**Hand-over after the visit to the robot builder**

They build arms of 20 to 80 kg payload and need a rotary vector gear reducer for the shoulder joint, 3,000 a year. It must carry the arm as well as turn it, since there is no room for a separate joint bearing.

**Duty**
- Ratio 121, from their 2 kW servo motor at 1,815 rpm. Output 15 rpm and 784 N m rated.
- 1,960 N m at every start. 3,920 N m in an emergency stop.
- Tilting moment 2,150 N m, from a side force half a metre out, plus 7,840 N of thrust.
- Backlash under 1 minute of arc.
- 6,000 hours at rated load.

**Room**
- 250 mm across, 95 mm high, at most 15 kg.

**Their side is fixed**
- Fixed casting: pilot bore 190 H7, 10 mm deep, and 16 M8 screws on a 206 mm circle.
- Link: pilots of 160 mm outside and 62 mm inside, the inner spigot 8 mm long. 12 M8 on a 142 mm circle, 9 and 21 degrees each side of three centre lines 120 degrees apart. Six M10 on a 110 mm circle, 10 degrees each side of the same lines.
- Motor shaft 22 mm with a 6 mm key. The motor goes on last, from behind, and brings its own brake.
- Their castings close both ends. Cables pass outside the joint.

The joint works in any attitude, in workshop dust and coolant splash, filled with grease for life.

**Cost**
They compare us with imports, so it should cost us no more than 1,100 euros to make, bearings included.

**Our side**
We are a gear and machining shop with our own heat treatment. We can't grind gear teeth and have no profiled grinding wheels. Our cylindrical grinder is rated for 0.008 to 0.010 mm on such diameters.

## Design

## What the joint asks for

At 784 N m and ratio 121 the motor must give 784 / 121 = 6.5 N m, or about 8 N m if a fifth is lost. A 2 kW motor at 1,815 rpm gives 10.5 N m, so rated running is covered. A start takes 1,960 / 121 = 16 N m, or about 20 with that loss; the builder must confirm that the motor can peak there.

The emergency stop sizes the teeth, cranks and rollers. The side force sizes the main bearings: 2,150 N m at half a metre is 4,300 N. Backlash sets the tolerances.

## Splitting 121 between two stages

With the case held, the ratio is 1 + pins × gear teeth / pinion teeth. I take 40 pins and 36 / 12 teeth: 1 + 40 × 3 = 121. The cranks then turn at 40 × 15 = 600 rpm against the carrier.

The link's bolts come in three clusters, which leaves three free sectors between them. The cranks go there, on a radius of 42 mm, and the carrier's pillars stand under the clusters.

| Choice | Alternative | Why it loses |
|---|---|---|
| 40 pins, gears 3:1 | 30 pins, gears 4:1 | At 42 mm centres the gears need pockets of about 74 mm, not 70; the wall left at the carrier's rim falls from 3 mm to 1 |
| Three cranks | Two | Each crank roller set would see 38.8 kN in a stop, against a static rating of 28.5 kN |
| Two discs, half a turn apart | One thick disc | 3,890 N m / 0.060 m = 65 kN would turn round with the orbit and load the main bearings; two discs cancel it, except for a couple |
| Gears sunk in the output face | Gears behind the end plate | Gear, circlip and gaps add about 11 mm at the back. The link's M8 holes are drilled 19 mm deep above the front bearing, so even with 2 mm left under them the front half gives back only 7 mm: 92 + 11 − 7 = 96 mm, over the 95 |
| Main bearings back to back | Face to face | The effective span falls from 170 to 96 mm, and the worst radial load rises from 14.8 to 24.6 kN |

## Discs, pins and cranks

The eccentricity is 1.5 mm and the pins lie on a 153 mm circle. The pins' force on a disc acts at 1.5 × 40 = 60 mm from the main axis. In a stop each disc takes half of 3,890 N m, so this force is 32.4 kN.

Each crank carries a third of it, 10.8 kN, plus its share of the disc's torque: 32.4 × 58.5 / (3 × 42) = 15.0 kN. They add up to 25.8 kN at the worst angle, and to an estimated 26.6 kN with the radial part of the pin forces.

The roller set has 17 rollers of 5 × 9.5 mm. Its static rating is 44 × (1 − 5/31) × 17 × 9.1 × 5 = 28.5 kN.

The crank's tapered bearings see about 19 kN each in a stop. Catalogues give size 30203 a static rating of about 18.6 to 20 kN, which would leave nothing in hand. I take size 32203, with the same bore and outside but longer rollers and a rating of about 27 kN: 27 / 19 = 1.4. It is 4 mm wider, so each half of the carrier is 4 mm thicker than the smaller size would need, and the reducer is 92 mm high.

The discs are 10.85 mm thick. Between roller bore and pillar window 5.5 mm of web remains, and 4.5 mm between roller bore and central hole. The pillars clear their windows by 1 mm at full eccentricity. The lobes sit a quarter pitch off the bores, so one disc turned over serves as the other: one forging die and one grinding set-up, which the cost aim wants.

The pins lie loose in grooves cut straight into the iron case. At rated torque the worst pin carries an estimated 1.3 kN. Over 6 × 10.25 mm, the disc's width between its chamfers, that is 21 MPa on the groove, or 106 in a stop, against the iron's yield of 320: strength asks for no hardening.

## Where the minute of arc goes

- **Gears.** We can't grind teeth, so they are hobbed and then hardened. I allow 0.17 mm in the mesh for distortion and for the timing of three gears. At the gear's 31.5 mm pitch radius, divided by 40, that is 0.46 minutes at the output.
- **Lobes.** The flank gap is 0.004 mm each way: 0.008 / 58.5 rad = 0.47 minutes.

Together they make 0.93. The roller sets must therefore run without play, and pins and rollers are sorted by size. The gears are pressed onto their splines for the same reason.

A gap of 0.004 also limits position errors. Pin grooves, bearing seats, crank bores, disc bores and eccentrics each get a position zone of 0.004 mm. This is closer than our grinder's rating, so every piece is gauged and some will be scrapped. At 0.008 to 0.010 mm the grinder strays by two zones or more, so seats, bores, eccentrics and the lobes, whose flanks have the same 0.004 band, must go to finer machines, bought or hired, that have proved themselves on trial pieces. Main bearings are class P4 and tapered bearings P5, because run-out uses up the same gap.

## Carrying the arm

Two thin angular contact bearings, 140 × 175 × 15 mm at 40 degrees, sit with their middles 37 mm apart. Their contact lines meet the axis 170 mm apart. The worst bearing takes 4,300 × 585 / 170 = 14.8 kN.

Its worst ball takes 5 × 14,800 / (48 × cos 40°) = 2.0 kN, plus 0.25 kN from thrust. An 8.7 mm ball stands about 5.9 kN.

The bearings do a second job: their outer rings keep the pins in, and their inner rings guide the discs.

The carrier is in two halves, or the discs couldn't go in. About half the stop torque, 1,960 N m, crosses the joint. Six M10 screws at 36 kN each hold 6 × 36 × 0.15 × 50 = 1,620 N m by friction, less what the bearings' thrust takes off the clamping. Three 8 mm dowels take the rest: about 3 kN each, or some 60 MPa in shear, and more as that thrust grows.

A flange of 222 × 15 mm carries the case bolts, and the barrel above it is only 188 mm. A case of 222 mm over its full height would add about 3.9 kg and break the 15 kg limit. The end plate keeps a rim of 160 × 5 mm behind the main bearing and is 140 mm across behind that, which saves 0.14 kg.

## Meeting the motor from behind

The pinion is keyed to the motor's shaft and enters three gears unseen. Its teeth end in a 4.5 mm cone, and the gears are chamfered underneath. Cone and chamfer leave 4.5 mm of full-depth contact. At 8 N m, shared evenly, each mesh carries 8,000 / (3 × 10.5) = 254 N, which is 254 / (4.5 × 1.75) = 32 N/mm² before the form factor. A stop brings 32 N m, or 131 N/mm². The gears are timed only within 0.08 mm, so one may take nearly all of it, 3 × 131 = 393 N/mm². The root stress at that share must be worked out before release.

## How each piece is made

| Piece | Material | Process and what it asks |
|---|---|---|
| Case | ductile iron | sand cast, turned; one broach cuts all 40 grooves, and the seats are ground from them |
| Carrier, end plate | ductile iron | sand cast, machined; reamed and ground as a pair, which stays together |
| Cycloid disc | 16MnCr5 | forged with its openings, carburised; lobes ground from the roller bores |
| Crankshaft | 16MnCr5 | turned, spline milled, carburised, ground; needs run-outs between ground faces |
| Spur gear, pinion | 16MnCr5 | turned, hobbed, carburised; the pinion's hub stays soft for its threads |
| Ring pin | 100Cr6 | headed from wire, hardened, ground centreless |
| Cage washer | spring steel | blanked, ground |
| Crank spacer | C45 | turned from tube, hardened, ground to suit |
| Main spacer | C45 | laser cut, ground to suit |

With no profiled wheel, the lobes are generated stroke by stroke. I estimate 82 minutes a disc, or 8,200 grinding hours a year. I expect it to be the dearest step.

Bearings, roller sets, circlips, screws, dowels and seals are bought. A 160 × 182 × 9 lip seal with a dust lip keeps splash out at the front, and an O-ring seals the pilot. The pinion fills the middle, so no cable passes through.

## Closing it up, and opening it again

1. Cranks, roller sets and both discs form one group, with washers and bearing cones.
2. The end plate takes its cups, spacers and the rear main bearing's inner ring and balls. The case, with the outer ring in it, goes over them, then the crank group goes in.
3. The pins slide in beside the discs, and the front outer ring closes them in.
4. The carrier comes down through the windows. Dowels and screws close it. Ground spacers set both preloads.
5. The lower gear circlips go on, then the gears are pressed on with their timing dots one way. Nine spline teeth under 36 gear teeth put a gear in time in any position. The upper circlips, seal and O-ring follow.

For service, the dowels have puller threads, and a hole through the pinion lets a puller bear on the motor's shaft.

## Against the brief

| Target | Verdict |
|---|---|
| Ratio 121, 15 rpm | met |
| 784 N m rated, 1,960 starting | not shown; the roller sets carry 26.6 / 2 = 13.3 of 28.5 kN at a start, but the fatigue of tooth roots and disc webs is still to be calculated |
| 3,920 N m stop | to be tested; the roller sets are 7% inside their static rating with stiff discs but may pass it once the webs give, so that load must be calculated, the webs thickened if it is too high, and the tracks checked for dents; the tapered bearings' rating is 1.4 times their load |
| 2,150 N m tilt, 7,840 N thrust | to be tested; by calculation the worst ball carries 2.3 of about 5.9 kN, to which the preload must be added |
| Backlash under 1 minute | not met on our own grinder; 0.93 nominal with sorted parts and finer machines, which must first prove themselves on trial pieces; then to be tested |
| 6,000 hours | to be tested; the crank rollers limit it, with an estimated 13,000 hours, or about 6,000 once the disc webs give, so these must be made stiffer; the main bearings' life under full tilt is also to be calculated |
| 250 × 95 mm | met: 222 × 92 |
| 15 kg | to be weighed; about 14.6 kg without grease, and an estimated 0.52 litres of free room, nine tenths full of grease at 0.9 kg a litre, add 0.52 × 0.9 × 0.9 = 0.42 kg: 14.57 + 0.42 = 14.99 kg, with nothing in hand, so iron must come off first: each millimetre off the 15 mm flange saves about 0.07 kg |
| Link, casting and motor faces | met as drawn: pilots of 190, 160 and 62 mm, the first 9 mm long in a 10 mm deep bore; bolt circles of 206, 142 and 110 mm; shaft bore 22 H7 with a 6 mm keyway; the pinion ends 9 mm under the face, clear of the 8 mm spigot |
| Dust, splash, any attitude, grease for life | to be tested; the joint between carrier and link has no seal in the model yet and needs an O-ring or sealant; the grease's life must be worked out with its maker |
| 1,100 euros | not costed, which must be done before release; iron castings, one disc for both places, one broach and unground gear teeth serve it; lobe grinding, the finer machines, precision bearings and scrap work against it |

The reducer can be driven backwards, so an arm under gravity depends on the motor's brake. That brake goes on last with the motor and leaves with it at a service, so the arm must rest on a prop or hang from a hoist whenever the motor is off. The fitting and service instructions, packed with every reducer, open with this rule: "Prop the arm or hang it from a hoist before it is bolted to the reducer, and again before the motor comes off. Keep it so until the motor and its brake are bolted on."

I won't release the model that follows until the finer machines hold its 0.004 mm and the calculations, costing and changes still open above are done.

design.py (build123d, millimetres) builds the pieces and their assembly, and ends with product, the parts list, where each made piece names the folder of its shop programs. Its other words: bodies: what moves as one, the first standing still; joins: how the copies of a body hold; joints: a tree, each at 0 in the pose drawn; flexible: thin and springy; loops: pins that close a linkage; couples: gears, screws, belts and cables; order: each copy with the way it comes from, and how far; show: about six seconds of the product at work; stands: false if it is held, hung or bolted down; mounted: what a wall, door or bench holds; hosted: borne by the machine named in part_of; part_of: the larger machine; carries: the load of its use; yearly: how many are made in a year; spec: the ratings, loads, sizes and flows of such a product; tools: tool points with their payload; tolerances: datums, sizes and fits that matter, by piece. Part 1 of 2:

FILE: design.py
"""Rotary vector reducer, size 80E: a spur stage, three cranks, two cycloid discs in a ring of pins; ratio 121."""
from math import acos, cos, degrees, hypot, pi, radians, sin, tan

from build123d import *


# ---- Ratio and axes
CRANKS = 3
CRANK_R = 42
ECCENTRICITY = 1.5
PINS = 40
LOBES = PINS - 1
MODULE, PRESSURE_ANGLE = 1.75, 20
GEAR_TEETH, PINION_TEETH = 36, 12
SHIFT = 0.3  # plus on the pinion, minus on the gears
BACKLASH = 0.085  # off each tooth: room for the quench and for the three gears' timing; 0.46 minutes of arc at the output
RATIO = 1 + PINS * GEAR_TEETH / PINION_TEETH
RATED_NM, RATED_RPM, THRUST_N, TILT_NM = 784, 15, 7840, 2150
SHOCK_NM = 5 * RATED_NM
CARRIER_ANGLE = 15  # where the first crank stands
SECTOR = 360 / CRANKS
CRANK_ANGLES = [k * SECTOR for k in range(CRANKS)]
PILLAR_ANGLES = [a + SECTOR / 2 for a in CRANK_ANGLES]

# ---- Edges
EDGE = 0.5  # lead-in on bores, seats and outer edges
BIG_EDGE, SMALL_EDGE = 1, 0.3
ROOT = 0.4  # radius at the foot of a turned shoulder

# ---- Cycloid stage
PIN_D, PIN_L, PIN_R = 6, 22, 76.5
PIN_FIT = 0.002  # under the groove; pins are sorted by diameter, and their class sets the clearance of each unit
PIN_PLAY = 0.2  # end float between the outer rings
PIN_PHASE = 90 / PINS  # with the eccentrics along the first crank's radius
RING_Z0 = 27
RING_Z1 = RING_Z0 + PIN_L
RING_MID = (RING_Z0 + RING_Z1) / 2
RING_BORE = 154
DISC_T = 10.85  # the two discs float 0.3 between the main bearings' inner rings
DISC_HOLE = 39
LOBE_PHASE = 90 / LOBES  # a quarter pitch, so that one disc turned over is the other
FLANK_RELIEF, TIP_RELIEF = 0.002, 0.018  # ground hard; with the pins' fit 0.004 on the flank and 0.02 at the tip; 0.47 minutes of arc
LOBE_ROOT = 2.6  # each flank runs out straight into this radius, which clears the pin and the grinding wheel's rim
LOBE_POINTS = 24
SHORTENING = ECCENTRICITY * PINS / PIN_R
INFLECTION = acos((1 + PINS * SHORTENING ** 2) / ((PINS + 1) * SHORTENING)) / (2 * pi)  # in lobes from a root: where the flank turns convex
WINDOW_R0, WINDOW_R1, WINDOW_HALF, WINDOW_CORNER = 27, 64, 26, 9
PILLAR_GAP = ECCENTRICITY + 1

# ---- Main bearings, angular contact 40 degrees, back to back; a reducer series, 3 narrower than size 71828
MAIN_BORE, MAIN_OD, MAIN_W, MAIN_OUTER_W = 140, 175, 15, 13
MAIN_PITCH_R, MAIN_BALL, MAIN_BALLS = 79, 8.731, 48
MAIN_NOSE_D, MAIN_NOSE_L = 146, 1  # the inner ring's nose guides the disc and passes 0.5 inside the pins; it is matched flush with the outer ring within 0.03
MAIN_SEAT_D = MAIN_BORE + 0.02  # m5, pressed into the inner rings
MAIN_HOUSING_D = MAIN_OD - 0.03  # N7, grips the outer rings
MAIN_SPACER_OD, MAIN_SPACER_T = 154, 2  # ground to suit, which sets the preload
SPACER_PLAY = 0.2

# ---- Case
FLANGE_D, FLANGE_Z0, FLANGE_Z1 = 222, 9, 24
BOLTS, BOLT_D, BOLT_R = 16, 9, 103  # clearance for M8, ISO 273 medium
CASE_PIN_D, CASE_PIN_ANGLE = 7, -1.5 * 360 / BOLTS  # pilot hole for the robot's dowel
SPIGOT_D = 190  # h7 pilot for the motor flange
STEP_D, STEP_Z, STEP_BLEND = 189, 36, 1
BARREL_D, RIM_Z = 188, 74
SEAL_OD, SEAL_W = 182, 9  # a reducer size outside DIN 3760; it goes over the carrier's edge on a sleeve
SEAL_Z = RIM_Z - SEAL_W
ORING_BORE, ORING_CORD, ORING_Z = 185, 2, 4.5  # stretched 1% in its groove, squeezed 25% by the motor flange
ORING_GROOVE_D, ORING_GROOVE_W = 187, 2.7  # ISO 3601-2 static radial groove

# ---- Carrier
CARRIER_D, FACE_Z = 160, 92
SHOULDER_Z = RING_Z1 + MAIN_W
DISC_ROOM = 1  # between the discs and each half of the carrier
UNDER_Z = RING_Z1 + DISC_ROOM
PILLAR_Z = RING_Z0 - DISC_ROOM
PILLAR_ROOT = 1
POCKET_D = 70
POCKET_Z = 72  # the floor under the gears
PILOT_D, PILOT_Z = 62, 82  # H7 pilot for the output link
RECESS_D = 52
CENTRE_HOLE = 36
# Output threads, ISO 261 coarse: size, pitch, depth, radius, angles from a cluster's middle
OUTER_THREAD = (8, 1.25, 14, 71, (-21, -9, 9, 21))
INNER_THREAD = (10, 1.5, 18, 55, (-10, 10))
OUTPUT_PIN_D, OUTPUT_PIN_DEPTH, OUTPUT_PIN_R = 6, 10, 42  # H7, for an ISO 8734 dowel
TAP_RUNOUT = 3  # pitches drilled below a thread
REAM_RUNOUT = 1.5
DRILL_POINT = 140
MOUTH = 0.2  # countersink of tapped, reamed and bolt holes

# ---- End plate and its fastening
PLATE_Z = 1
PLATE_SHOULDER_Z = RING_Z0 - MAIN_W - MAIN_SPACER_T
PLATE_BACK_D, PLATE_RIM = 140, 5  # behind the main bearing's rim the plate is narrower, which saves 0.14 kg
SCREW_D, SCREW_PITCH, SCREW_L, SCREW_HEAD_D, SCREW_HEAD_H, SCREW_KEY = 10, 1.5, 25, 16, 10, 8  # ISO 4762, class 12.9, 73 N m, with thread lock
SCREW_R, SCREW_ANGLES, SCREW_SEAT_Z = 50, (-12, 12), 16
SCREW_HOLE, SCREW_COUNTERBORE, SCREW_THREAD_DEPTH = 11, 17.5, 18
DOWEL_D, DOWEL_L, DOWEL_DEPTH = 8, 24, 12
DOWEL_RADII = (38, 38, 37)  # one stands further in, so that the pair goes together only as it was ground
DOWEL_THREAD, DOWEL_THREAD_DEPTH = 5, 8  # ISO 8735, hardened; a puller draws them out from the back
DOWEL_OVER = 0.01  # m6, in holes of 8 H5 that are reamed through both halves at once: from size on size to 0.015 tight
DOWEL_SPARE = 2  # reamed past the dowel's end

# ---- Crank bearings
TAPER_BORE, TAPER_OD, TAPER_T, TAPER_B, TAPER_C = 17, 40, 17.25, 16, 14  # ISO 355, 32203; static rating about 27 kN for the 19 of a stop
CUP_SEAT_D = TAPER_OD - 0.02  # N6, so that the cups don't shift when the torque reverses; circlip and cone hold them along the axis
TAPER_SMALL_R, TAPER_ANGLE, TAPER_ROLLERS = 15.6, 11.75, 14
BORE_CLIP_T, BORE_GROOVE_D, BORE_GROOVE_W = 1.75, 42.5, 1.85  # DIN 472, 40; the front grooves have 3 of land for the standard's 3.8, under a quarter of the ring's load
CRANK_SPACER_BORE, CRANK_SPACER_T = 33, 2  # ground to suit, which sets the preload
FRONT_CLIP_Z = UNDER_Z + TAPER_T
CRANK_SPACER_Z = PILLAR_Z - TAPER_T - CRANK_SPACER_T
REAR_CLIP_Z = CRANK_SPACER_Z - BORE_CLIP_T
CAM_D, ROLLER_D, ROLLER_L, ROLLERS, CAGE_W = 26, 5, 9.5, 17, 11  # crowned rollers in a thin carburised cage, sized for the shock torque
DISC_BORE = CAM_D + 2 * ROLLER_D  # each roller set is picked by size class to run without play; the ground bores and eccentrics agree within 0.006
WASHER_OD, WASHER_BORE, WASHER_T = 36, 18.2, 0.8  # clears the journal's root radius, and keeps the discs on the cranks until they are in the case
CAM_Z0, CAM_Z1 = PILLAR_Z + WASHER_T, UNDER_Z - WASHER_T

# ---- Crankshaft and spur gear
CRANK_Z0 = 9
CRANK_Z1 = 82.5
CENTRE_D, CENTRE_MOUTH, CENTRE_DEPTH = 2, 4.25, 4  # DIN 332 A2 in the rear end; the other end is held by its spline for grinding
JOURNAL_D = TAPER_BORE + 0.012  # m5, pressed into the cones
JOURNAL_Z1, JOURNAL_ROOT = UNDER_Z + TAPER_B, 0.5
CAM_RELIEF_D, CAM_RELIEF_W = 22, 1.2  # round groove between the eccentrics, where the wheel runs out, clear of the rollers' track
SPLINE_TEETH, SPLINE_D, SPLINE_BORE = 9, 15, 13  # four gear teeth to each, so that a gear is in time in every position
SPLINE_GAP_R, SPLINE_ROOT, SPLINE_FLANK = 6.8, 1.3, 20
SPLINE_GRIP = 0.01  # on each flank of the shaft: pressed on with about 4 kN, the crank backed from the rear, so that the gear neither rocks nor adds backlash
SPLINE_LEAD = 0.04  # off each flank above the upper circlip, where the gear slides on before it is pressed
SPLINE_MOUTH_D, SPLINE_MOUTH = 16, 0.5  # lead-in on the gear's underside
SPLINE_Z, NECK_D, NECK_ROOT = 70.5, 10.8, 0.6  # the neck lets cutter and wheel run out
SPLINE_RUNOUT = 0.4  # the gaps run on through the neck's radius, which leaves no fin under them
CLIP_T, CLIP_GROOVE_D, CLIP_GROOVE_W = 1, 14.3, 1.1  # DIN 471, 15
CLIP_ANGLE = -60
GEAR_Z, GEAR_W = 73, 8
GEAR_RECESS_D, GEAR_RECESS_DEPTH = 28, 3
HUB_W = GEAR_W - GEAR_RECESS_DEPTH
DOT_D, DOT_DEPTH, DOT_R, DOT_ANGLE = 1.5, 0.3, 11, 170  # timing mark

# ---- Input pinion: it goes in from the back with the robot's motor; until then the middle is empty; drawn in mesh
PINION_Z, PINION_L, PINION_W = 4, 79, 11  # it ends 9 under the output face, clear of a link's spigot of 8
PINION_NOSE = 4.5  # a cone from below the roots to the tips, which centres it between the gears
TAKE_UP = 0.4  # degrees: it stands turned through its backlash, its driving flanks on the gears
PINION_HUB_D, PINION_HUB_L, PINION_NECK_D = 34, 40, 15.5
MOTOR_SHAFT_D, MOTOR_SHAFT_DEPTH = 22, 34  # H7, for a 1.5 to 2.5 kW servo motor
KEY_W, KEY_DEPTH, KEY_L = 6, 2.8, 30  # DIN 6885
KEY_RELIEF_D = 28
PULLER_HOLE = 6  # a puller's pin bears through it on the motor's shaft, to draw the pinion off
SET_D, SET_PITCH, SET_L, SET_KEY = 6, 1, 5, 3  # ISO 4026, with thread lock; tightened on the motor's shaft before it goes in; key and shaft seal belong to the motor
SET_Z, SET_ANGLES = 12, (-120, 120)  # from the hub's end and from the keyway


def polar(r, angle):
    return r * cos(radians(angle)), r * sin(radians(angle))


def clusters(r, angles):
    """The same places at each of the three pillars."""
    return [polar(r, middle + a) for middle in PILLAR_ANGLES for a in angles]


CRANK_PLACES = [polar(CRANK_R, a) for a in CRANK_ANGLES]
SCREW_PLACES = clusters(SCREW_R, SCREW_ANGLES)
DOWEL_PLACES = [polar(r, a) for r, a in zip(DOWEL_RADII, PILLAR_ANGLES)]
OUTPUT_PIN_PLACE = polar(OUTPUT_PIN_R, PILLAR_ANGLES[-1])
PIN_PLACES = [polar(PIN_R, CARRIER_ANGLE + PIN_PHASE + k * 360 / PINS) for k in range(PINS)]
BOLT_PLACES = [polar(BOLT_R, k * 360 / BOLTS) for k in range(BOLTS)]
CASE_PIN_PLACE = polar(BOLT_R, CASE_PIN_ANGLE)
SPLINE_ANGLES = [(k + 0.5) * 360 / SPLINE_TEETH for k in range(SPLINE_TEETH)]  # the gaps; a tooth stands on +x
SET_PLACES = [Rot(Z=a) * Pos(MOTOR_SHAFT_D / 2 + SET_L, 0, SET_Z) * Rot(Y=90) for a in SET_ANGLES]


# ---- Sketches that several pieces use

def section(corners):
    """Half section of a turned piece from (r, z) corners; a third number is a chamfer or, if negative, a radius."""
    with BuildSketch() as half:
        with BuildLine():
            Polyline(*[c[:2] for c in corners], close=True)
        make_face()
        for r, z, size in (c for c in corners if len(c) == 3):
            corner = half.vertices().sort_by_distance((r, z, 0))[0]
            if size > 0:
                chamfer(corner, size)
            else:
                fillet(corner, -size)
    return Plane.XZ * half.sketch


def ring(bore, od, width):
    """Section of a plain ring that stands on z = 0."""
    return section([(bore / 2, 0), (od / 2, 0), (od / 2, width), (bore / 2, width)])


def blind_hole(d, depth, drill_d, drill_depth):
    """Half section of a tapped or reamed hole from z = 0 down, with its countersink and the drill's point."""
    point = drill_d / 2 / tan(radians(DRILL_POINT / 2))
    return section([(0, 0), (d / 2 + MOUTH, 0), (d / 2, -MOUTH), (d / 2, -depth), (drill_d / 2, -depth), (drill_d / 2, -drill_depth), (0, -drill_depth - point)])


def tapped_hole(d, pitch, depth):
    with BuildPart() as hole:
        revolve(blind_hole(d, depth, tap_drill(d, pitch), depth + TAP_RUNOUT * pitch), Axis.Z)
    return hole.part


def dowel_hole(d, depth):
    with BuildPart() as hole:
        revolve(blind_hole(d, depth, ream_drill(d), depth + REAM_RUNOUT), Axis.Z)
    return hole.part


def tap_drill(d, pitch):
    return round(d - pitch + 0.01, 1)


def ream_drill(d):
    return round(d - 0.2, 1)


def tip_d(teeth, shift):
    return MODULE * (teeth + 2 + 2 * shift)


def spur_teeth(teeth, shift):
    """Outline of an involute wheel, its first tooth on +x."""
    involute, angle, pitch = lambda a: tan(a) - a, radians(PRESSURE_ANGLE), 360 / teeth
    tip, base = tip_d(teeth, shift) / 2, teeth * MODULE / 2 * cos(angle)
    root, thickness = tip - 2.25 * MODULE, MODULE * (pi / 2 + 2 * shift * tan(angle)) - BACKLASH
    half = lambda r: degrees(thickness / (teeth * MODULE) + involute(angle) - involute(acos(min(base / r, 1))))
    radii = [base + (tip - base) * (k / 6) ** 1.5 for k in range(7)]
    with BuildLine(mode=Mode.PRIVATE) as tooth:
        for way in (-1, 1):
            Spline(*[polar(r, way * half(r)) for r in radii])
            Line(polar(root, way * half(base)), polar(base, way * half(base)))
        CenterArc((0, 0), tip, -half(tip), 2 * half(tip))
        CenterArc((0, 0), root, half(base), pitch - 2 * half(base))
    with BuildSketch() as wheel:
        make_face([edge.rotate(Axis.Z, k * pitch) for k in range(teeth) for edge in tooth.edges()])
    return wheel.sketch


def spline_gap(root, length=3):
    """One gap of the crank's spline, open toward +x: the flanks' outer ends and where they meet the root's radius."""
    x, y = polar(root, 90 + SPLINE_FLANK)
    out_x, out_y = polar(length, SPLINE_FLANK)
    side = [(SPLINE_GAP_R + x + out_x, y + out_y), (SPLINE_GAP_R + x, y)]
    return side + [(x, -y) for x, y in reversed(side)]


def spline_gaps(root):
    """All gaps of the spline."""
    a, b, c, d = spline_gap(root)
    with BuildSketch() as gap:
        with BuildLine():
            Polyline(c, d, a, b)
            RadiusArc(b, c, -root)
        make_face()
    with BuildSketch() as gaps:
        with PolarLocations(0, SPLINE_TEETH, SPLINE_ANGLES[0]):
            add(gap.sketch)
    return gaps.sketch


def spline_hole():
    with BuildSketch() as hole:
        Circle(SPLINE_D / 2 + 0.25)
        add(spline_gaps(SPLINE_ROOT), mode=Mode.SUBTRACT)
        Circle(SPLINE_BORE / 2)
    return hole.sketch


def cycloid(t, offset=0.0):
    """A point of the first lobe's convex part, offset outward; t runs from 0 at one root, on +x, to 1 at the next."""
    a, height = 2 * pi * t / LOBES, 1 - abs(t - 0.5) / (0.5 - INFLECTION)
    pin = Vector(polar(PIN_R, degrees(a))) - Vector(polar(ECCENTRICITY, degrees(PINS * a)))
    normal = (Vector(polar(1, degrees(a))) - Vector(polar(SHORTENING, degrees(PINS * a)))).normalized()
    return pin - normal * (PIN_D / 2 + FLANK_RELIEF + (TIP_RELIEF - FLANK_RELIEF) * height ** 2 - offset)


def lobe_foot(offset=0.0):
    """Where the first lobe's straight run-out meets the root's radius, offset outward, and the bottom of that root."""
    start = cycloid(INFLECTION)
    normal = cycloid(INFLECTION, 1) - start
    centre = Vector((LOBE_ROOT + start.dot(normal)) / normal.X, 0)
    return centre - normal * (LOBE_ROOT - offset), centre - Vector(LOBE_ROOT - offset, 0)


def mirrored(point, angle=0):
    """The like point on the other side of the radius at that angle."""
    return Vector(point.X, -point.Y).rotate(Axis.Z, 2 * angle)


def lobed_rim():
    """The outline of a disc."""
    (foot, bottom), pitch = lobe_foot(), 360 / LOBES
    crest = [cycloid(0.5 - (0.5 - INFLECTION) * cos(pi * k / LOBE_POINTS)) for k in range(LOBE_POINTS + 1)]
    up = (crest[0] - foot).normalized()
    with BuildLine(mode=Mode.PRIVATE) as lobe:
        ThreePointArc(mirrored(foot), bottom, foot)
        Line(foot, crest[0])
        Spline(*crest, tangents=(up, -mirrored(up, pitch / 2)))
        Line(crest[-1], mirrored(foot, pitch / 2))
    with BuildSketch() as rim:
        make_face([edge.rotate(Axis.Z, LOBE_PHASE + k * pitch) for k in range(LOBES) for edge in lobe.edges()])
    return rim.sketch


def window(inset=0.0):
    """A disc's window about +x; inset, the pillar that passes through it."""
    with BuildSketch() as shape:
        Circle(WINDOW_R1 - inset)
        Circle(WINDOW_R0 + inset, mode=Mode.SUBTRACT)
        with Locations((inset / sin(radians(WINDOW_HALF)), 0)):
            Polygon((0, 0), polar(2 * WINDOW_R1, -WINDOW_HALF), polar(2 * WINDOW_R1, WINDOW_HALF), align=None, mode=Mode.INTERSECT)
        fillet(shape.vertices(), WINDOW_CORNER - inset)
    return shape.sketch


def crank_bore(z0, z1, groove_z):
    """The room for a tapered bearing's cup from z0 to z1, with its lead-ins and circlip groove."""
    r, groove = CUP_SEAT_D / 2, BORE_GROOVE_D / 2
    with BuildPart() as bore:
        revolve(section([(0, z0), (r + EDGE, z0), (r, z0 + EDGE), (r, groove_z), (groove, groove_z), (groove, groove_z + BORE_GROOVE_W),
                         (r, groove_z + BORE_GROOVE_W), (r, z1 - EDGE), (r + EDGE, z1), (0, z1)]), Axis.Z)
    return bore.part


FRONT_GROOVE_Z = FRONT_CLIP_Z + BORE_CLIP_T - BORE_GROOVE_W
CLIP_GROOVES = (GEAR_Z - CLIP_GROOVE_W, GEAR_Z + HUB_W)


# ---- Pieces that the maker makes

def make_case():
    groove0, groove1 = ORING_Z - ORING_GROOVE_W / 2, ORING_Z + ORING_GROOVE_W / 2
    rise = (STEP_D - BARREL_D) / 2
    with BuildPart() as case:
        revolve(section([
            (MAIN_HOUSING_D / 2, 0, BIG_EDGE), (SPIGOT_D / 2, 0, BIG_EDGE),
            (SPIGOT_D / 2, groove0), (ORING_GROOVE_D / 2, groove0), (ORING_GROOVE_D / 2, groove1), (SPIGOT_D / 2, groove1),
            (SPIGOT_D / 2, FLANGE_Z0, -ROOT), (FLANGE_D / 2, FLANGE_Z0, BIG_EDGE), (FLANGE_D / 2, FLANGE_Z1, BIG_EDGE),
            (STEP_D / 2, FLANGE_Z1, -STEP_BLEND), (STEP_D / 2, STEP_Z - rise), (BARREL_D / 2, STEP_Z),
            (BARREL_D / 2, RIM_Z, EDGE), (SEAL_OD / 2, RIM_Z, EDGE), (SEAL_OD / 2, SEAL_Z, -ROOT),
            (MAIN_HOUSING_D / 2, SEAL_Z, EDGE), (MAIN_HOUSING_D / 2, RING_Z1, -ROOT), (RING_BORE / 2, RING_Z1, EDGE),
            (RING_BORE / 2, RING_Z0, EDGE), (MAIN_HOUSING_D / 2, RING_Z0, -ROOT)]), Axis.Z)
        # Pin grooves
        with BuildSketch(Plane.XY.offset(RING_Z0)):
            with Locations(*PIN_PLACES):
                Circle(PIN_D / 2)
        extrude(amount=PIN_L, mode=Mode.SUBTRACT)
        # Bolt holes and the dowel's pilot hole
        with Locations(Plane.XY.offset(FLANGE_Z1)):
            with Locations(*BOLT_PLACES):
                CounterSinkHole(BOLT_D / 2, BOLT_D / 2 + MOUTH, FLANGE_Z1 - FLANGE_Z0, 90)
            with Locations(CASE_PIN_PLACE):
                CounterSinkHole(CASE_PIN_D / 2, CASE_PIN_D / 2 + MOUTH, FLANGE_Z1 - FLANGE_Z0, 90)
    return case.part


def make_carrier():
    with BuildPart() as carrier:
        revolve(section([
            (CENTRE_HOLE / 2, UNDER_Z, EDGE), (MAIN_SEAT_D / 2, UNDER_Z, EDGE), (MAIN_SEAT_D / 2, SHOULDER_Z, -ROOT),
            (CARRIER_D / 2, SHOULDER_Z, EDGE), (CARRIER_D / 2, FACE_Z, SMALL_EDGE), (PILOT_D / 2, FACE_Z, EDGE), (PILOT_D / 2, PILOT_Z, -ROOT),
            (RECESS_D / 2, PILOT_Z), (RECESS_D / 2, POCKET_Z, -ROOT), (CENTRE_HOLE / 2, POCKET_Z)]), Axis.Z)
        # Gear pockets
        with BuildSketch(Plane.XY.offset(POCKET_Z)):
            with Locations(*CRANK_PLACES):
                Circle(POCKET_D / 2)
        extrude(amount=FACE_Z - POCKET_Z, mode=Mode.SUBTRACT)
        # Pillars
        with BuildSketch(Plane.XY.offset(PILLAR_Z)):
            with PolarLocations(0, CRANKS, PILLAR_ANGLES[0]):
                add(window(PILLAR_GAP))
        extrude(amount=UNDER_Z - PILLAR_Z)
        underside = carrier.faces().filter_by(Plane.XY).group_by(Axis.Z)[1][0]
        fillet([e for w in underside.inner_wires() if len(w.edges()) > 1 for e in w.edges()], PILLAR_ROOT)
        # Crank bores, and the pillars' threads and dowel holes
        with Locations(*CRANK_PLACES):
            add(crank_bore(UNDER_Z, POCKET_Z, FRONT_GROOVE_Z), mode=Mode.SUBTRACT)
        with Locations(*[Location((x, y, PILLAR_Z), (180, 0, 0)) for x, y in SCREW_PLACES]):
            add(tapped_hole(SCREW_D, SCREW_PITCH, SCREW_THREAD_DEPTH), mode=Mode.SUBTRACT)
        with Locations(*[Location((x, y, PILLAR_Z), (180, 0, 0)) for x, y in DOWEL_PLACES]):
            add(dowel_hole(DOWEL_D, DOWEL_DEPTH + DOWEL_SPARE), mode=Mode.SUBTRACT)
        # Output threads and the output link's dowel hole
        for d, pitch, depth, r, angles in (OUTER_THREAD, INNER_THREAD):
            with Locations(*[(x, y, FACE_Z) for x, y in clusters(r, angles)]):
                add(tapped_hole(d, pitch, depth), mode=Mode.SUBTRACT)
        with Locations((*OUTPUT_PIN_PLACE, FACE_Z)):
            add(dowel_hole(OUTPUT_PIN_D, OUTPUT_PIN_DEPTH), mode=Mode.SUBTRACT)
    return carrier.part


def make_end_plate():
    with BuildPart() as plate:
        revolve(section([
            (CENTRE_HOLE / 2, PLATE_Z, BIG_EDGE), (PLATE_BACK_D / 2, PLATE_Z, EDGE), (PLATE_BACK_D / 2, PLATE_SHOULDER_Z - PLATE_RIM, -BIG_EDGE),
            (CARRIER_D / 2, PLATE_SHOULDER_Z - PLATE_RIM, EDGE), (CARRIER_D / 2, PLATE_SHOULDER_Z),
            (MAIN_SEAT_D / 2, PLATE_SHOULDER_Z, -ROOT), (MAIN_SEAT_D / 2, PILLAR_Z, EDGE), (CENTRE_HOLE / 2, PILLAR_Z, EDGE)]), Axis.Z)
        with Locations(*CRANK_PLACES):
            add(crank_bore(PLATE_Z, PILLAR_Z, REAR_CLIP_Z), mode=Mode.SUBTRACT)
        with Locations(*[Location((x, y, PLATE_Z), (180, 0, 0)) for x, y in SCREW_PLACES]):
            CounterBoreHole(SCREW_HOLE / 2, SCREW_COUNTERBORE / 2, SCREW_SEAT_Z - PLATE_Z)
        with Locations(*[Location((x, y, PLATE_Z), (180, 0, 0)) for x, y in DOWEL_PLACES]):
            CounterSinkHole(DOWEL_D / 2, DOWEL_D / 2 + EDGE, counter_sink_angle=90)
    return plate.part


def make_cycloid_disc():
    with BuildPart() as disc:
        with BuildSketch():
            add(lobed_rim())
            with Locations(*CRANK_PLACES):
                Circle(DISC_BORE / 2, mode=Mode.SUBTRACT)
        extrude(amount=DISC_T / 2, both=True)
        # Lead-ins for the ring pins and the roller sets
        levels = disc.edges().group_by(Axis.Z)
        chamfer(levels[0] + levels[-1], SMALL_EDGE)
        with BuildSketch():
            Circle(DISC_HOLE / 2)
            with PolarLocations(0, CRANKS, PILLAR_ANGLES[0]):
                add(window())
        extrude(amount=DISC_T / 2, both=True, mode=Mode.SUBTRACT)
    return disc.part


def make_crankshaft():
    journal, core, neck, spline = JOURNAL_D / 2, CAM_RELIEF_D / 2, NECK_D / 2, SPLINE_D / 2
    grooves = [c for z in CLIP_GROOVES for c in ((spline, z), (CLIP_GROOVE_D / 2, z), (CLIP_GROOVE_D / 2, z + CLIP_GROOVE_W), (spline, z + CLIP_GROOVE_W))]
    with BuildPart() as crank:
        revolve(section([(0, CRANK_Z0), (journal, CRANK_Z0, EDGE), (journal, CAM_Z0, -JOURNAL_ROOT), (core, CAM_Z0), (core, CAM_Z1), (journal, CAM_Z1, -JOURNAL_ROOT),
                         (journal, JOURNAL_Z1, EDGE), (neck, JOURNAL_Z1, -NECK_ROOT), (neck, SPLINE_Z, -NECK_ROOT),
                         (spline, SPLINE_Z), *grooves, (spline, CRANK_Z1, SMALL_EDGE), (0, CRANK_Z1)]), Axis.Z)
        # Eccentrics, half a turn apart
        with Locations((ECCENTRICITY, 0, CAM_Z0), (-ECCENTRICITY, 0, RING_MID)):
            Cylinder(CAM_D / 2, RING_MID - CAM_Z0, align=(Align.CENTER, Align.CENTER, Align.MIN))
        ends = crank.edges().filter_by(GeomType.CIRCLE).filter_by(lambda e: abs(e.radius - CAM_D / 2) < 0.01).group_by(Axis.Z)
        chamfer(ends[0] + ends[-1], SMALL_EDGE)
        with BuildSketch(Plane.XZ):
            with Locations((core, RING_MID)):
                SlotOverall(CAM_D, CAM_RELIEF_W, align=(Align.MIN, Align.CENTER))
        revolve(axis=Axis.Z, mode=Mode.SUBTRACT)
        # Spline, and its lead
        for z, root in ((SPLINE_Z - SPLINE_RUNOUT, SPLINE_ROOT - SPLINE_GRIP), (CLIP_GROOVES[1], SPLINE_ROOT + SPLINE_LEAD)):
            with BuildSketch(Plane.XY.offset(z)):
                add(spline_gaps(root))
            extrude(amount=CRANK_Z1 - z, mode=Mode.SUBTRACT)
        # Centre hole
        with Locations(Location((0, 0, CRANK_Z0), (180, 0, 0))):
            CounterSinkHole(CENTRE_D / 2, CENTRE_MOUTH / 2, CENTRE_DEPTH, 60)
    return crank.part


def make_spur_gear():
    tip = tip_d(GEAR_TEETH, -SHIFT) / 2
    with BuildPart() as gear:
        extrude(spur_teeth(GEAR_TEETH, -SHIFT), GEAR_W)
        revolve(section([(0, HUB_W), (GEAR_RECESS_D / 2, HUB_W, -ROOT), (GEAR_RECESS_D / 2, GEAR_W - SMALL_EDGE),
                         (GEAR_RECESS_D / 2 + SMALL_EDGE, GEAR_W), (0, GEAR_W)]), Axis.Z, mode=Mode.SUBTRACT)
        # Lead-ins on the underside, for the crank's spline and for the pinion
        revolve(section([(0, 0), (SPLINE_MOUTH_D / 2, 0), (SPLINE_BORE / 2, SPLINE_MOUTH), (0, SPLINE_MOUTH)]), Axis.Z, mode=Mode.SUBTRACT)
        revolve(section([(tip - BIG_EDGE, 0), (tip + BIG_EDGE, 0), (tip + BIG_EDGE, 2 * BIG_EDGE)]), Axis.Z, mode=Mode.SUBTRACT)
        extrude(spline_hole(), GEAR_W, mode=Mode.SUBTRACT)
        with Locations((*polar(DOT_R, DOT_ANGLE), HUB_W)):
            Hole(DOT_D / 2, DOT_DEPTH)
    return gear.part


def make_input_pinion():
    hub, neck, bore, teeth_z = PINION_HUB_D / 2, PINION_NECK_D / 2, MOTOR_SHAFT_D / 2, PINION_L - PINION_W
    tip = tip_d(PINION_TEETH, SHIFT) / 2 + EDGE
    with BuildPart() as pinion:
        revolve(section([(bore, 0, EDGE), (hub, 0, EDGE), (hub, PINION_HUB_L, BIG_EDGE), (neck, PINION_HUB_L, -BIG_EDGE),
                         (neck, teeth_z, -BIG_EDGE), (tip, teeth_z), (tip, PINION_L, EDGE + PINION_NOSE), (PULLER_HOLE / 2, PINION_L), (PULLER_HOLE / 2, MOTOR_SHAFT_DEPTH),
                         (KEY_RELIEF_D / 2, MOTOR_SHAFT_DEPTH), (KEY_RELIEF_D / 2, KEY_L), (bore, KEY_L)]), Axis.Z)
        with BuildSketch(Plane.XY.offset(teeth_z)):
            Circle(hub)
            add(spur_teeth(PINION_TEETH, SHIFT), mode=Mode.SUBTRACT)
        extrude(amount=PINION_W, mode=Mode.SUBTRACT)
        Box(bore + KEY_DEPTH, KEY_W, KEY_L, align=(Align.MIN, Align.CENTER, Align.MIN), mode=Mode.SUBTRACT)
        # Threads for the set screws
        with Locations(*SET_PLACES):
            Hole(SET_D / 2, hub - bore + SET_PITCH)
    return pinion.part


def make_ring_pin():
    r, length = (PIN_D - PIN_FIT) / 2, PIN_L - PIN_PLAY
    with BuildPart() as pin:
        revolve(section([(0, 0), (r, 0, SMALL_EDGE), (r, length, SMALL_EDGE), (0, length)]), Axis.Z)
    return pin.part


def make_cage_washer():
    with BuildPart() as washer:
        revolve(ring(WASHER_BORE, WASHER_OD, WASHER_T), Axis.Z)
    return washer.part


def make_crank_spacer():
    with BuildPart() as spacer:
        revolve(ring(CRANK_SPACER_BORE, TAPER_OD - SPACER_PLAY, CRANK_SPACER_T), Axis.Z)
    return spacer.part


def make_main_spacer():
    with BuildPart() as spacer:
        revolve(ring(MAIN_BORE + 2 * ROOT, MAIN_SPACER_OD, MAIN_SPACER_T), Axis.Z)
    return spacer.part


# ---- Bought parts

def race(start, end):
    """Three points of a main bearing's raceway between two angles about the ball."""
    points = [polar(MAIN_BALL / 2 + 0.005, a) for a in (start, (start + end) / 2, end)]
    return [(MAIN_PITCH_R + r, MAIN_W / 2 + z) for r, z in points]


def make_main_outer_ring():  # the rib on z = 0 keeps the ring pins in
    od, rib, way = MAIN_OD / 2, RING_BORE / 2 + EDGE, race(0, -70)
    with BuildPart() as outer:
        with BuildSketch(Plane.XZ):
            with BuildLine():
                ThreePointArc(*way)
                Polyline(way[-1], (way[-1][0], 2), (rib, 2), (rib, 0), (od - BIG_EDGE, 0), (od, BIG_EDGE), (od, MAIN_OUTER_W), (way[0][0], MAIN_OUTER_W), way[0])
            make_face()
        revolve(axis=Axis.Z)
    return outer.part


def make_main_inner_ring():
    bore, nose, way = MAIN_BORE / 2, MAIN_NOSE_D / 2, race(180, 110)
    with BuildPart() as inner:
        with BuildSketch(Plane.XZ):
            with BuildLine():
                ThreePointArc(*way)
                Polyline(way[-1], (way[-1][0], MAIN_W), (bore + EDGE, MAIN_W), (bore, MAIN_W - EDGE), (bore, 0),
                         (nose, 0), (nose, MAIN_NOSE_L), (way[0][0], MAIN_NOSE_L + 1), way[0])
            make_face()
        revolve(axis=Axis.Z)
    return inner.part


def make_main_ball_set():
    with BuildPart() as balls:
        with Locations((0, 0, MAIN_W / 2)):
            with PolarLocations(MAIN_PITCH_R, MAIN_BALLS):
                Sphere(MAIN_BALL / 2)
        revolve(section([(MAIN_PITCH_R + r, z) for r, z in ((-3, 2.4), (-1.6, 2.4), (3, 12.8), (1.6, 12.8))]), Axis.Z)
    return balls.part


def cup_r(z):
    """Radius of a tapered bearing's outer raceway, z from the cone's back face."""
    return TAPER_SMALL_R + (TAPER_T - z) * tan(radians(TAPER_ANGLE))


def make_taper_cup():
    front = TAPER_T - TAPER_C
    with BuildPart() as cup:
        revolve(section([(cup_r(front), front), (TAPER_OD / 2, front), (TAPER_OD / 2, TAPER_T, EDGE), (TAPER_SMALL_R, TAPER_T)]), Axis.Z)
    return cup.part


def make_taper_cone():  # with its rollers and cage
    half_angle, roller_r, length, middle = 2, 2.5, 11, 8.2
    lean, flare = TAPER_ANGLE - half_angle, length / 2 * tan(radians(half_angle))
    pitch_r = cup_r(middle) - (roller_r + 0.005) / cos(radians(TAPER_ANGLE))
    with BuildPart() as cone:
        revolve(section([(TAPER_BORE / 2, 0, EDGE), (14.2, 0), (14.2, 2.2), (13.27, 2), (11.7, 13.55), (12.4, 13.75), (12.4, TAPER_B), (TAPER_BORE / 2, TAPER_B)]), Axis.Z)
        with PolarLocations(pitch_r, TAPER_ROLLERS):
            with Locations(Location((0, 0, middle), (0, -lean, 0))):
                Cone(roller_r + flare, roller_r - flare, length)
        revolve(section([(15.7, 1.6), (16.4, 1.6), (14.1, 15), (13.4, 15)]), Axis.Z)
    return cone.part


def make_roller_set():
    pitch_d = CAM_D + ROLLER_D
    with BuildPart() as rollers:
        Cylinder(pitch_d / 2 + 1, CAGE_W)
        Cylinder(pitch_d / 2 - 1, CAGE_W, mode=Mode.SUBTRACT)
        with PolarLocations(pitch_d / 2, ROLLERS):
            Cylinder(ROLLER_D / 2, ROLLER_L)
    return rollers.part


def make_gear_circlip():  # DIN 471, 15 x 1, as it sits in its groove; the gap is on +x
    bore, back, lug, eye = CLIP_GROOVE_D / 2, 2.2, 3.6, 1.7
    with BuildPart() as clip:
        with BuildSketch() as outline:
            with Locations((-0.45, 0)):
                Circle(bore + back - 0.45)
            with BuildSketch(mode=Mode.ADD):
                Circle(bore + lug)
                Polygon((0, 0), polar(2 * SPLINE_D, -34), polar(2 * SPLINE_D, 34), align=None, mode=Mode.INTERSECT)
            Circle(bore, mode=Mode.SUBTRACT)
            Rectangle(SPLINE_D, 2.4, align=(Align.MIN, Align.CENTER), mode=Mode.SUBTRACT)
            fillet(outline.vertices().filter_by(lambda v: hypot(v.X, v.Y) > bore + lug - 0.01), 0.8)
            with Locations(*[polar(bore + lug / 2, a) for a in (-21, 21)]):
                Circle(eye / 2, mode=Mode.SUBTRACT)
        extrude(amount=CLIP_T)
    return clip.part


def make_bore_circlip():  # DIN 472, 40 x 1.75, as it sits in its groove
    outside, back, lug, eye = BORE_GROOVE_D / 2, 3.9, 5.8, 2.5
    with BuildPart() as clip:
        with BuildSketch():
            Circle(outside)
            with Locations((0.8, 0)):
                Circle(outside - back + 0.8, mode=Mode.SUBTRACT)
            with BuildSketch(mode=Mode.ADD):
                Circle(outside - 1)
                Circle(outside - lug, mode=Mode.SUBTRACT)
                Polygon((0, 0), polar(TAPER_OD, -34), polar(TAPER_OD, 34), align=None, mode=Mode.INTERSECT)
            Polygon((0, 0), polar(TAPER_OD, -16), polar(TAPER_OD, 16), align=None, mode=Mode.SUBTRACT)
            with Locations(*[polar(outside - 3.4, a) for a in (-25, 25)]):
                Circle(eye / 2, mode=Mode.SUBTRACT)
        extrude(amount=BORE_CLIP_T)
    return clip.part


def make_lip_seal():  # open toward the grease; sealing lip with its garter spring, and a dust lip
    shaft, od, grip = CARRIER_D / 2, SEAL_OD / 2, 0.2
    with BuildPart() as seal:
        revolve(section([(od, 0, EDGE), (od, SEAL_W), (shaft, SEAL_W), (shaft + 1.2, SEAL_W - 1.8), (shaft + 1.2, 5), (shaft - grip, 2.4), (shaft + 1.2, 1),
                         (shaft + 2.6, 1), (shaft + 2.6, SEAL_W - 2.2), (od - 2.2, SEAL_W - 2.2), (od - 2.2, 0)]), Axis.Z)
        with Locations((0, 0, 2.8)):
            Torus(shaft + 3, 1)
    return seal.part


def make_o_ring():  # as it sits in its groove
    with BuildPart() as o_ring:
        Torus((ORING_GROOVE_D + ORING_CORD) / 2, ORING_CORD / 2)
    return o_ring.part


def make_carrier_screw():
    with BuildPart() as screw:
        revolve(section([(0, -SCREW_L), (SCREW_D / 2, -SCREW_L, 0.6), (SCREW_D / 2, 0), (SCREW_HEAD_D / 2, 0), (SCREW_HEAD_D / 2, SCREW_HEAD_H, 0.9), (0, SCREW_HEAD_H)]), Axis.Z)
        with BuildSketch(Plane.XY.offset(SCREW_HEAD_H)):
            RegularPolygon(SCREW_KEY / 2, 6, major_radius=False)
        extrude(amount=-5.5, mode=Mode.SUBTRACT)
    return screw.part


def make_set_screw():
    with BuildPart() as screw:
        revolve(section([(0, -SET_L), (SET_D / 2, -SET_L, 0.6), (SET_D / 2, 0), (0, 0)]), Axis.Z)
        with BuildSketch():
            RegularPolygon(SET_KEY / 2, 6, major_radius=False)
        extrude(amount=-2, mode=Mode.SUBTRACT)
    return screw.part


def make_dowel():
    r = (DOWEL_D + DOWEL_OVER) / 2
    with BuildPart() as dowel:
        revolve(section([(0, DOWEL_THREAD_DEPTH), (DOWEL_THREAD / 2, DOWEL_THREAD_DEPTH), (DOWEL_THREAD / 2, 0), (r, 0, EDGE), (r, DOWEL_L, BIG_EDGE), (0, DOWEL_L)]), Axis.Z)
    return dowel.part

# ---- Places
CARRIER = Rot(Z=CARRIER_ANGLE)
OVER = Rot(X=180)
AXLES = [CARRIER * Pos(x, y) for x, y in CRANK_PLACES]  # the cranks' axes; all three cranks point one way
CAMS = [Pos(ECCENTRICITY, 0, RING_MID - PIN_L / 4), Pos(-ECCENTRICITY, 0, RING_MID + PIN_L / 4)]
MAINS = [Pos(Z=RING_Z0) * OVER, Pos(Z=RING_Z1)]
TAPERS = [Pos(Z=PILLAR_Z) * OVER, Pos(Z=UNDER_Z)]
PINION = CARRIER * Pos(Z=PINION_Z) * Rot(Z=180 / PINION_TEETH + TAKE_UP)

if __name__ == "__main__":
    disc, crankshaft, gear, pin = make_cycloid_disc(), make_crankshaft(), make_spur_gear(), make_ring_pin()
    outer_ring, inner_ring, ball_set = make_main_outer_ring(), make_main_inner_ring(), make_main_ball_set()
    cup, cone, roller_set, washer, spacer = make_taper_cup(), make_taper_cone(), make_roller_set(), make_cage_washer(), make_crank_spacer()
    gear_clip, bore_clip, screw, set_screw, dowel = make_gear_circlip(), make_bore_circlip(), make_carrier_screw(), make_set_screw(), make_dowel()
    assembly = Compound(children=[
        Location() * make_case(),  # Case-1
        *[Pos(x, y, RING_Z0) * pin for x, y in PIN_PLACES],  # Ring pin
        Pos(Z=SEAL_Z) * make_lip_seal(),  # Lip seal-1
        Pos(Z=ORING_Z) * make_o_ring(),  # O-ring-1
        *[place * outer_ring for place in MAINS],  # Main bearing outer ring
        *[place * inner_ring for place in MAINS],  # Main bearing inner ring
        *[place * ball_set for place in MAINS],  # Main bearing ball set
        CARRIER * make_carrier(),  # Carrier-1
        CARRIER * make_end_plate(),  # End plate-1
        Pos(Z=PLATE_SHOULDER_Z) * make_main_spacer(),  # Main spacer-1
        *[CARRIER * Pos(x, y, SCREW_SEAT_Z) * OVER * screw for x, y in SCREW_PLACES],  # Carrier screw
        *[CARRIER * Pos(x, y, PILLAR_Z + DOWEL_DEPTH - DOWEL_L) * dowel for x, y in DOWEL_PLACES],  # Dowel
        *[axle * Pos(Z=z) * bore_clip for z in (REAR_CLIP_Z, FRONT_CLIP_Z) for axle in AXLES],  # Bore circlip
        *[axle * Pos(Z=CRANK_SPACER_Z) * spacer for axle in AXLES],  # Crank spacer
        *[axle * place * cup for place in TAPERS for axle in AXLES],  # Tapered bearing cup
        *[axle * place * cone for place in TAPERS for axle in AXLES],  # Tapered bearing cone
        *[axle * crankshaft for axle in AXLES],  # Crankshaft
        *[axle * cam * roller_set for cam in CAMS for axle in AXLES],  # Roller set
        *[axle * Pos(Z=z) * washer for z in (PILLAR_Z, CAM_Z1) for axle in AXLES],  # Cage washer
        CARRIER * CAMS[0] * disc,  # Cycloid disc-1
        CARRIER * CAMS[1] * OVER * disc,  # Cycloid disc-2
        *[axle * Pos(Z=GEAR_Z) * gear for axle in AXLES],  # Spur gear
        *[axle * Pos(Z=z) * Rot(Z=CLIP_ANGLE) * gear_clip for z in (GEAR_Z - CLIP_T, GEAR_Z + HUB_W) for axle in AXLES],  # Gear circlip
        PINION * make_input_pinion(),  # Input pinion-1
        *[PINION * place * set_screw for place in SET_PLACES],  # Pinion set screw
    ])


def copies(name, first, last=None):
    return [f"{name}-{n}" for n in range(first, (last or first) + 1)]


def rear(name):
    return copies(name, 1, CRANKS)


def front(name):
    return copies(name, CRANKS + 1, 2 * CRANKS)


def on_axis(place):
    return {"at": list(place.position), "axis": [0, 0, 1]}


def pair_holes(cup_z, dowel_z):
    """Tolerances of the holes that are cut through both halves of the carrier at once."""
    return [*[{"at": [x, y, cup_z], "d": CUP_SEAT_D, "size": "JS6", "position": CLOSE, "ra": 0.8} for x, y in CRANK_PLACES],
            *[{"at": [x, y, dowel_z], "d": DOWEL_D, "size": "H5"} for x, y in DOWEL_PLACES]]


def spline_flank(root, z, side=1):
    """A point on one flank of the spline's first gap."""
    x, y = spline_gap(root, 0.5)[0]
    return list(Vector(x, side * y, z).rotate(Axis.Z, SPLINE_ANGLES[0]))


UP, DOWN = [0, 0, 1], [0, 0, -1]
EACH = range(1, CRANKS + 1)
IRON = "ductile iron"  # EN-GJS-500-7
GEAR_STEEL = "case-hardening steel 16MnCr5"
GENERAL = "ISO 2768-mK"
CLOSE = 0.004  # position of all that sets the mesh: pin grooves, lobes, bearing seats, crank bores and eccentrics; every piece is gauged for it
TILT_ARM = 500  # where a side force gives the rated tilting moment
MAIN_BEARING = "angular contact ball bearing 140x175x15, 40 degrees, class P4"  # ISO 492 class 4: these rings centre the discs' orbit in the pins
TAPER_BEARING = "tapered roller bearing 32203, 17x40x17.25, class P5"  # ISO 492 class 5, ordered with the width held to +0.2/0 for the spacers

product = {
    "name": "Rotary vector (RV) cycloidal reducer 80E-121 for a robot joint",
    "yearly": 3000,
    "part_of": "industrial robot arm",
    "stands": False,
    "mounted": ["Case-1"],
    "pieces": {
        "Case": {"folder": "case", "material": IRON, "finish": "steel"},
        "Carrier": {"folder": "carrier", "material": IRON, "finish": "steel"},
        "End plate": {"folder": "end_plate", "material": IRON, "finish": "steel"},
        "Cycloid disc": {"folder": "cycloid_disc", "material": GEAR_STEEL, "finish": "steel"},
        "Crankshaft": {"folder": "crankshaft", "material": GEAR_STEEL, "finish": "steel"},
        "Spur gear": {"folder": "spur_gear", "material": GEAR_STEEL, "finish": "steel"},
        "Input pinion": {"folder": "input_pinion", "material": GEAR_STEEL, "finish": "blackened steel"},
        "Ring pin": {"folder": "ring_pin", "material": "bearing steel 100Cr6", "finish": "steel"},
        "Cage washer": {"folder": "cage_washer", "material": "spring steel", "finish": "steel"},
        "Crank spacer": {"folder": "crank_spacer", "material": "steel C45", "finish": "steel"},
        "Main spacer": {"folder": "main_spacer", "material": "steel C45", "finish": "steel"},
        "Main bearing outer ring": {"bought": MAIN_BEARING, "material": "steel", "finish": "steel"},
        "Main bearing inner ring": {"bought": MAIN_BEARING, "material": "steel", "finish": "steel"},
        "Main bearing ball set": {"bought": MAIN_BEARING, "material": "steel", "finish": "steel"},
        "Tapered bearing cup": {"bought": TAPER_BEARING, "material": "steel", "finish": "steel"},
        "Tapered bearing cone": {"bought": TAPER_BEARING, "material": "steel", "finish": "steel"},
        "Roller set": {"bought": f"needle roller bearing, roller and cage assembly K26x36x11 for reducer cranks, {ROLLERS} rollers {ROLLER_D}x{ROLLER_L}", "material": "steel", "finish": "steel"},
        "Gear circlip": {"bought": "DIN 471 circlip 15x1", "material": "spring steel", "finish": "steel", "flexible": True},
        "Bore circlip": {"bought": "DIN 472 circlip 40x1.75", "material": "spring steel", "finish": "blackened steel", "flexible": True},
        "Lip seal": {"bought": "radial shaft seal TC 160x182x9, NBR", "material": "rubber NBR", "finish": "black rubber", "grams": 85},
        "O-ring": {"bought": f"ORING {ORING_BORE}x{ORING_CORD}", "material": "rubber NBR", "finish": "black rubber"},
        "Carrier screw": {"bought": f"ISO4762 M{SCREW_D}x{SCREW_L}", "finish": "blackened steel"},
        "Pinion set screw": {"bought": f"ISO4026 M{SET_D}x{SET_L}", "finish": "blackened steel"},
        "Dowel": {"bought": f"ISO 8735 hardened dowel pin {DOWEL_D}x{DOWEL_L} with puller thread and air flat", "material": "steel", "finish": "steel"},
    },
    # Balls and rollers run round at a speed of their own and the ring pins spin in their grooves; each goes with the body that carries it
    "bodies": {
        "case": ["Case-1"],
        "carrier": ["Carrier-1", "End plate-1", "Main spacer-1", *copies("Main bearing inner ring", 1, 2), *copies("Main bearing ball set", 1, 2),
                    *copies("Carrier screw", 1, 6), *rear("Dowel"), *rear("Crank spacer"), *copies("Bore circlip", 1, 6), *copies("Tapered bearing cup", 1, 6)],
        **{f"crank {n}": [f"Crankshaft-{n}", f"Spur gear-{n}",
                          *[f"{name}-{k}" for name in ("Tapered bearing cone", "Cage washer", "Roller set", "Gear circlip") for k in (n, n + CRANKS)]] for n in EACH},
        "rear disc": ["Cycloid disc-1"],
        "front disc": ["Cycloid disc-2"],
        "pinion": ["Input pinion-1", *copies("Pinion set screw", 1, 2)],
    },
    "joins": [
        ["Lip seal-1", "Case-1", "press"],
        *[[f"Main bearing outer ring-{n}", "Case-1", "press"] for n in (1, 2)],
        ["Main bearing inner ring-1", "End plate-1", "press"],
        ["Main bearing inner ring-2", "Carrier-1", "press"],
        *[[f"Dowel-{n}", half, "press"] for n in EACH for half in ("Carrier-1", "End plate-1")],
        *[[f"Tapered bearing cone-{k}", f"Crankshaft-{n}", "press"] for n in EACH for k in (n, n + CRANKS)],
        *[[f"Spur gear-{n}", f"Crankshaft-{n}", "press"] for n in EACH],
        *[[cup, "End plate-1", "press"] for cup in rear("Tapered bearing cup")],
        *[[cup, "Carrier-1", "press"] for cup in front("Tapered bearing cup")],
    ],
    "joints": [
        {"name": "output", "type": "hinge", "on": "case", "moves": "carrier", **on_axis(Pos(Z=RING_MID))},
        *[{"name": f"crank {n}", "type": "hinge", "on": "carrier", "moves": f"crank {n}", **on_axis(AXLES[n - 1] * Pos(Z=RING_MID))} for n in EACH],
        {"name": "rear disc", "type": "hinge", "on": "crank 1", "moves": "rear disc", **on_axis(AXLES[0] * CAMS[0])},
        {"name": "front disc", "type": "hinge", "on": "crank 1", "moves": "front disc", **on_axis(AXLES[0] * CAMS[1])},
        {"name": "input", "type": "hinge", "on": "case", "moves": "pinion", **on_axis(Pos(Z=RING_MID)), "hosted": True},  # in the bearings of the robot's motor
    ],
    "couples": [
        *[{"follows": f"crank {n}", "drive": "input", "ratio": -PINS / RATIO, "between": [f"Spur gear-{n}", "Input pinion-1"]} for n in EACH],
        {"follows": "output", "drive": "crank 1", "ratio": -1 / PINS, "between": ["Ring pin-5", "Cycloid disc-1"]},
    ],
    "loops": [{"between": [body, f"crank {n}"], **on_axis(AXLES[n - 1] * cam)} for body, cam in zip(("rear disc", "front disc"), CAMS) for n in EACH[1:]],
    # Every ring and cup is pressed to its stop on its own, in the open; the pins slide in after the discs, and closing the carrier presses nothing
    # The robot's castings close both ends and hold the grease filling, which is left out
    "order": [
        {"group": "core", "steps": [
            {"put": rear("Crankshaft")},
            {"put": rear("Roller set"), "from": DOWN, "travel": 35},
            {"put": front("Roller set"), "from": UP, "travel": 50},
            {"put": ["Cycloid disc-1"], "from": DOWN, "travel": 35},
            {"put": ["Cycloid disc-2"], "from": UP, "travel": 50},
            {"put": rear("Cage washer"), "from": DOWN, "travel": 25},
            {"put": rear("Tapered bearing cone"), "from": DOWN, "travel": 25},
            {"put": front("Cage washer"), "from": UP, "travel": 40},
            {"put": front("Tapered bearing cone"), "from": UP, "travel": 40}]},
        {"group": "output half", "steps": [
            {"put": ["Carrier-1"]},
            {"put": front("Bore circlip"), "from": UP, "travel": 30},
            {"put": front("Tapered bearing cup"), "from": DOWN, "travel": 45},
            {"put": ["Main bearing inner ring-2"], "from": DOWN, "travel": 45}]},
        {"group": "housing", "steps": [
            {"put": ["Case-1"]},
            {"put": ["Main bearing outer ring-1"], "from": DOWN, "travel": 30}]},
        {"put": ["End plate-1"]},
        {"put": rear("Bore circlip"), "from": DOWN, "travel": 10},
        {"put": rear("Crank spacer"), "from": UP, "travel": 25},
        {"put": rear("Tapered bearing cup"), "from": UP, "travel": 20},
        {"put": ["Main spacer-1"], "from": UP, "travel": 20},
        {"put": ["Main bearing inner ring-1"], "from": UP, "travel": 20},
        {"put": ["Main bearing ball set-1"], "from": UP, "travel": 20},
        {"put": ["@housing"], "from": UP, "travel": 30},
        {"put": ["@core"], "from": UP, "travel": 70},
        {"put": copies("Ring pin", 1, PINS), "from": UP, "travel": 55},
        {"put": ["Main bearing outer ring-2"], "from": UP, "travel": 35},
        {"put": ["Main bearing ball set-2"], "from": UP, "travel": 35},
        {"put": ["@output half"], "from": UP, "travel": 60},
        {"put": rear("Dowel"), "from": DOWN, "travel": 40},
        {"put": copies("Carrier screw", 1, 6), "from": DOWN, "travel": 45},
        {"put": rear("Gear circlip"), "from": UP, "travel": 25},
        {"put": rear("Spur gear"), "from": UP, "travel": 25},
        {"put": front("Gear circlip"), "from": UP, "travel": 20},
        {"put": ["Lip seal-1"], "from": UP, "travel": 30},
        {"put": ["O-ring-1"], "from": DOWN, "travel": 10},
        {"group": "input", "steps": [
            {"put": ["Input pinion-1"]},
            *[{"put": [f"Pinion set screw-{n}"], "from": list(Plane(PINION * place).z_dir), "travel": 10} for n, place in enumerate(SET_PLACES, 1)]]},
        {"put": ["@input"], "from": DOWN, "travel": 90},
    ],
    "show": [{"move": {"input": RATIO * 360 / PINS}, "seconds": 3, "steady": True}, {"move": {"input": RATIO * 60}, "seconds": 4}],
    "tools": [{"on": "Carrier-1", "at": [0, 0, FACE_Z], "payload_kg": 800}],  # the rated thrust, as a mass on the axis
    "carries": [{"on": ["Carrier-1"], "newtons": THRUST_N}],
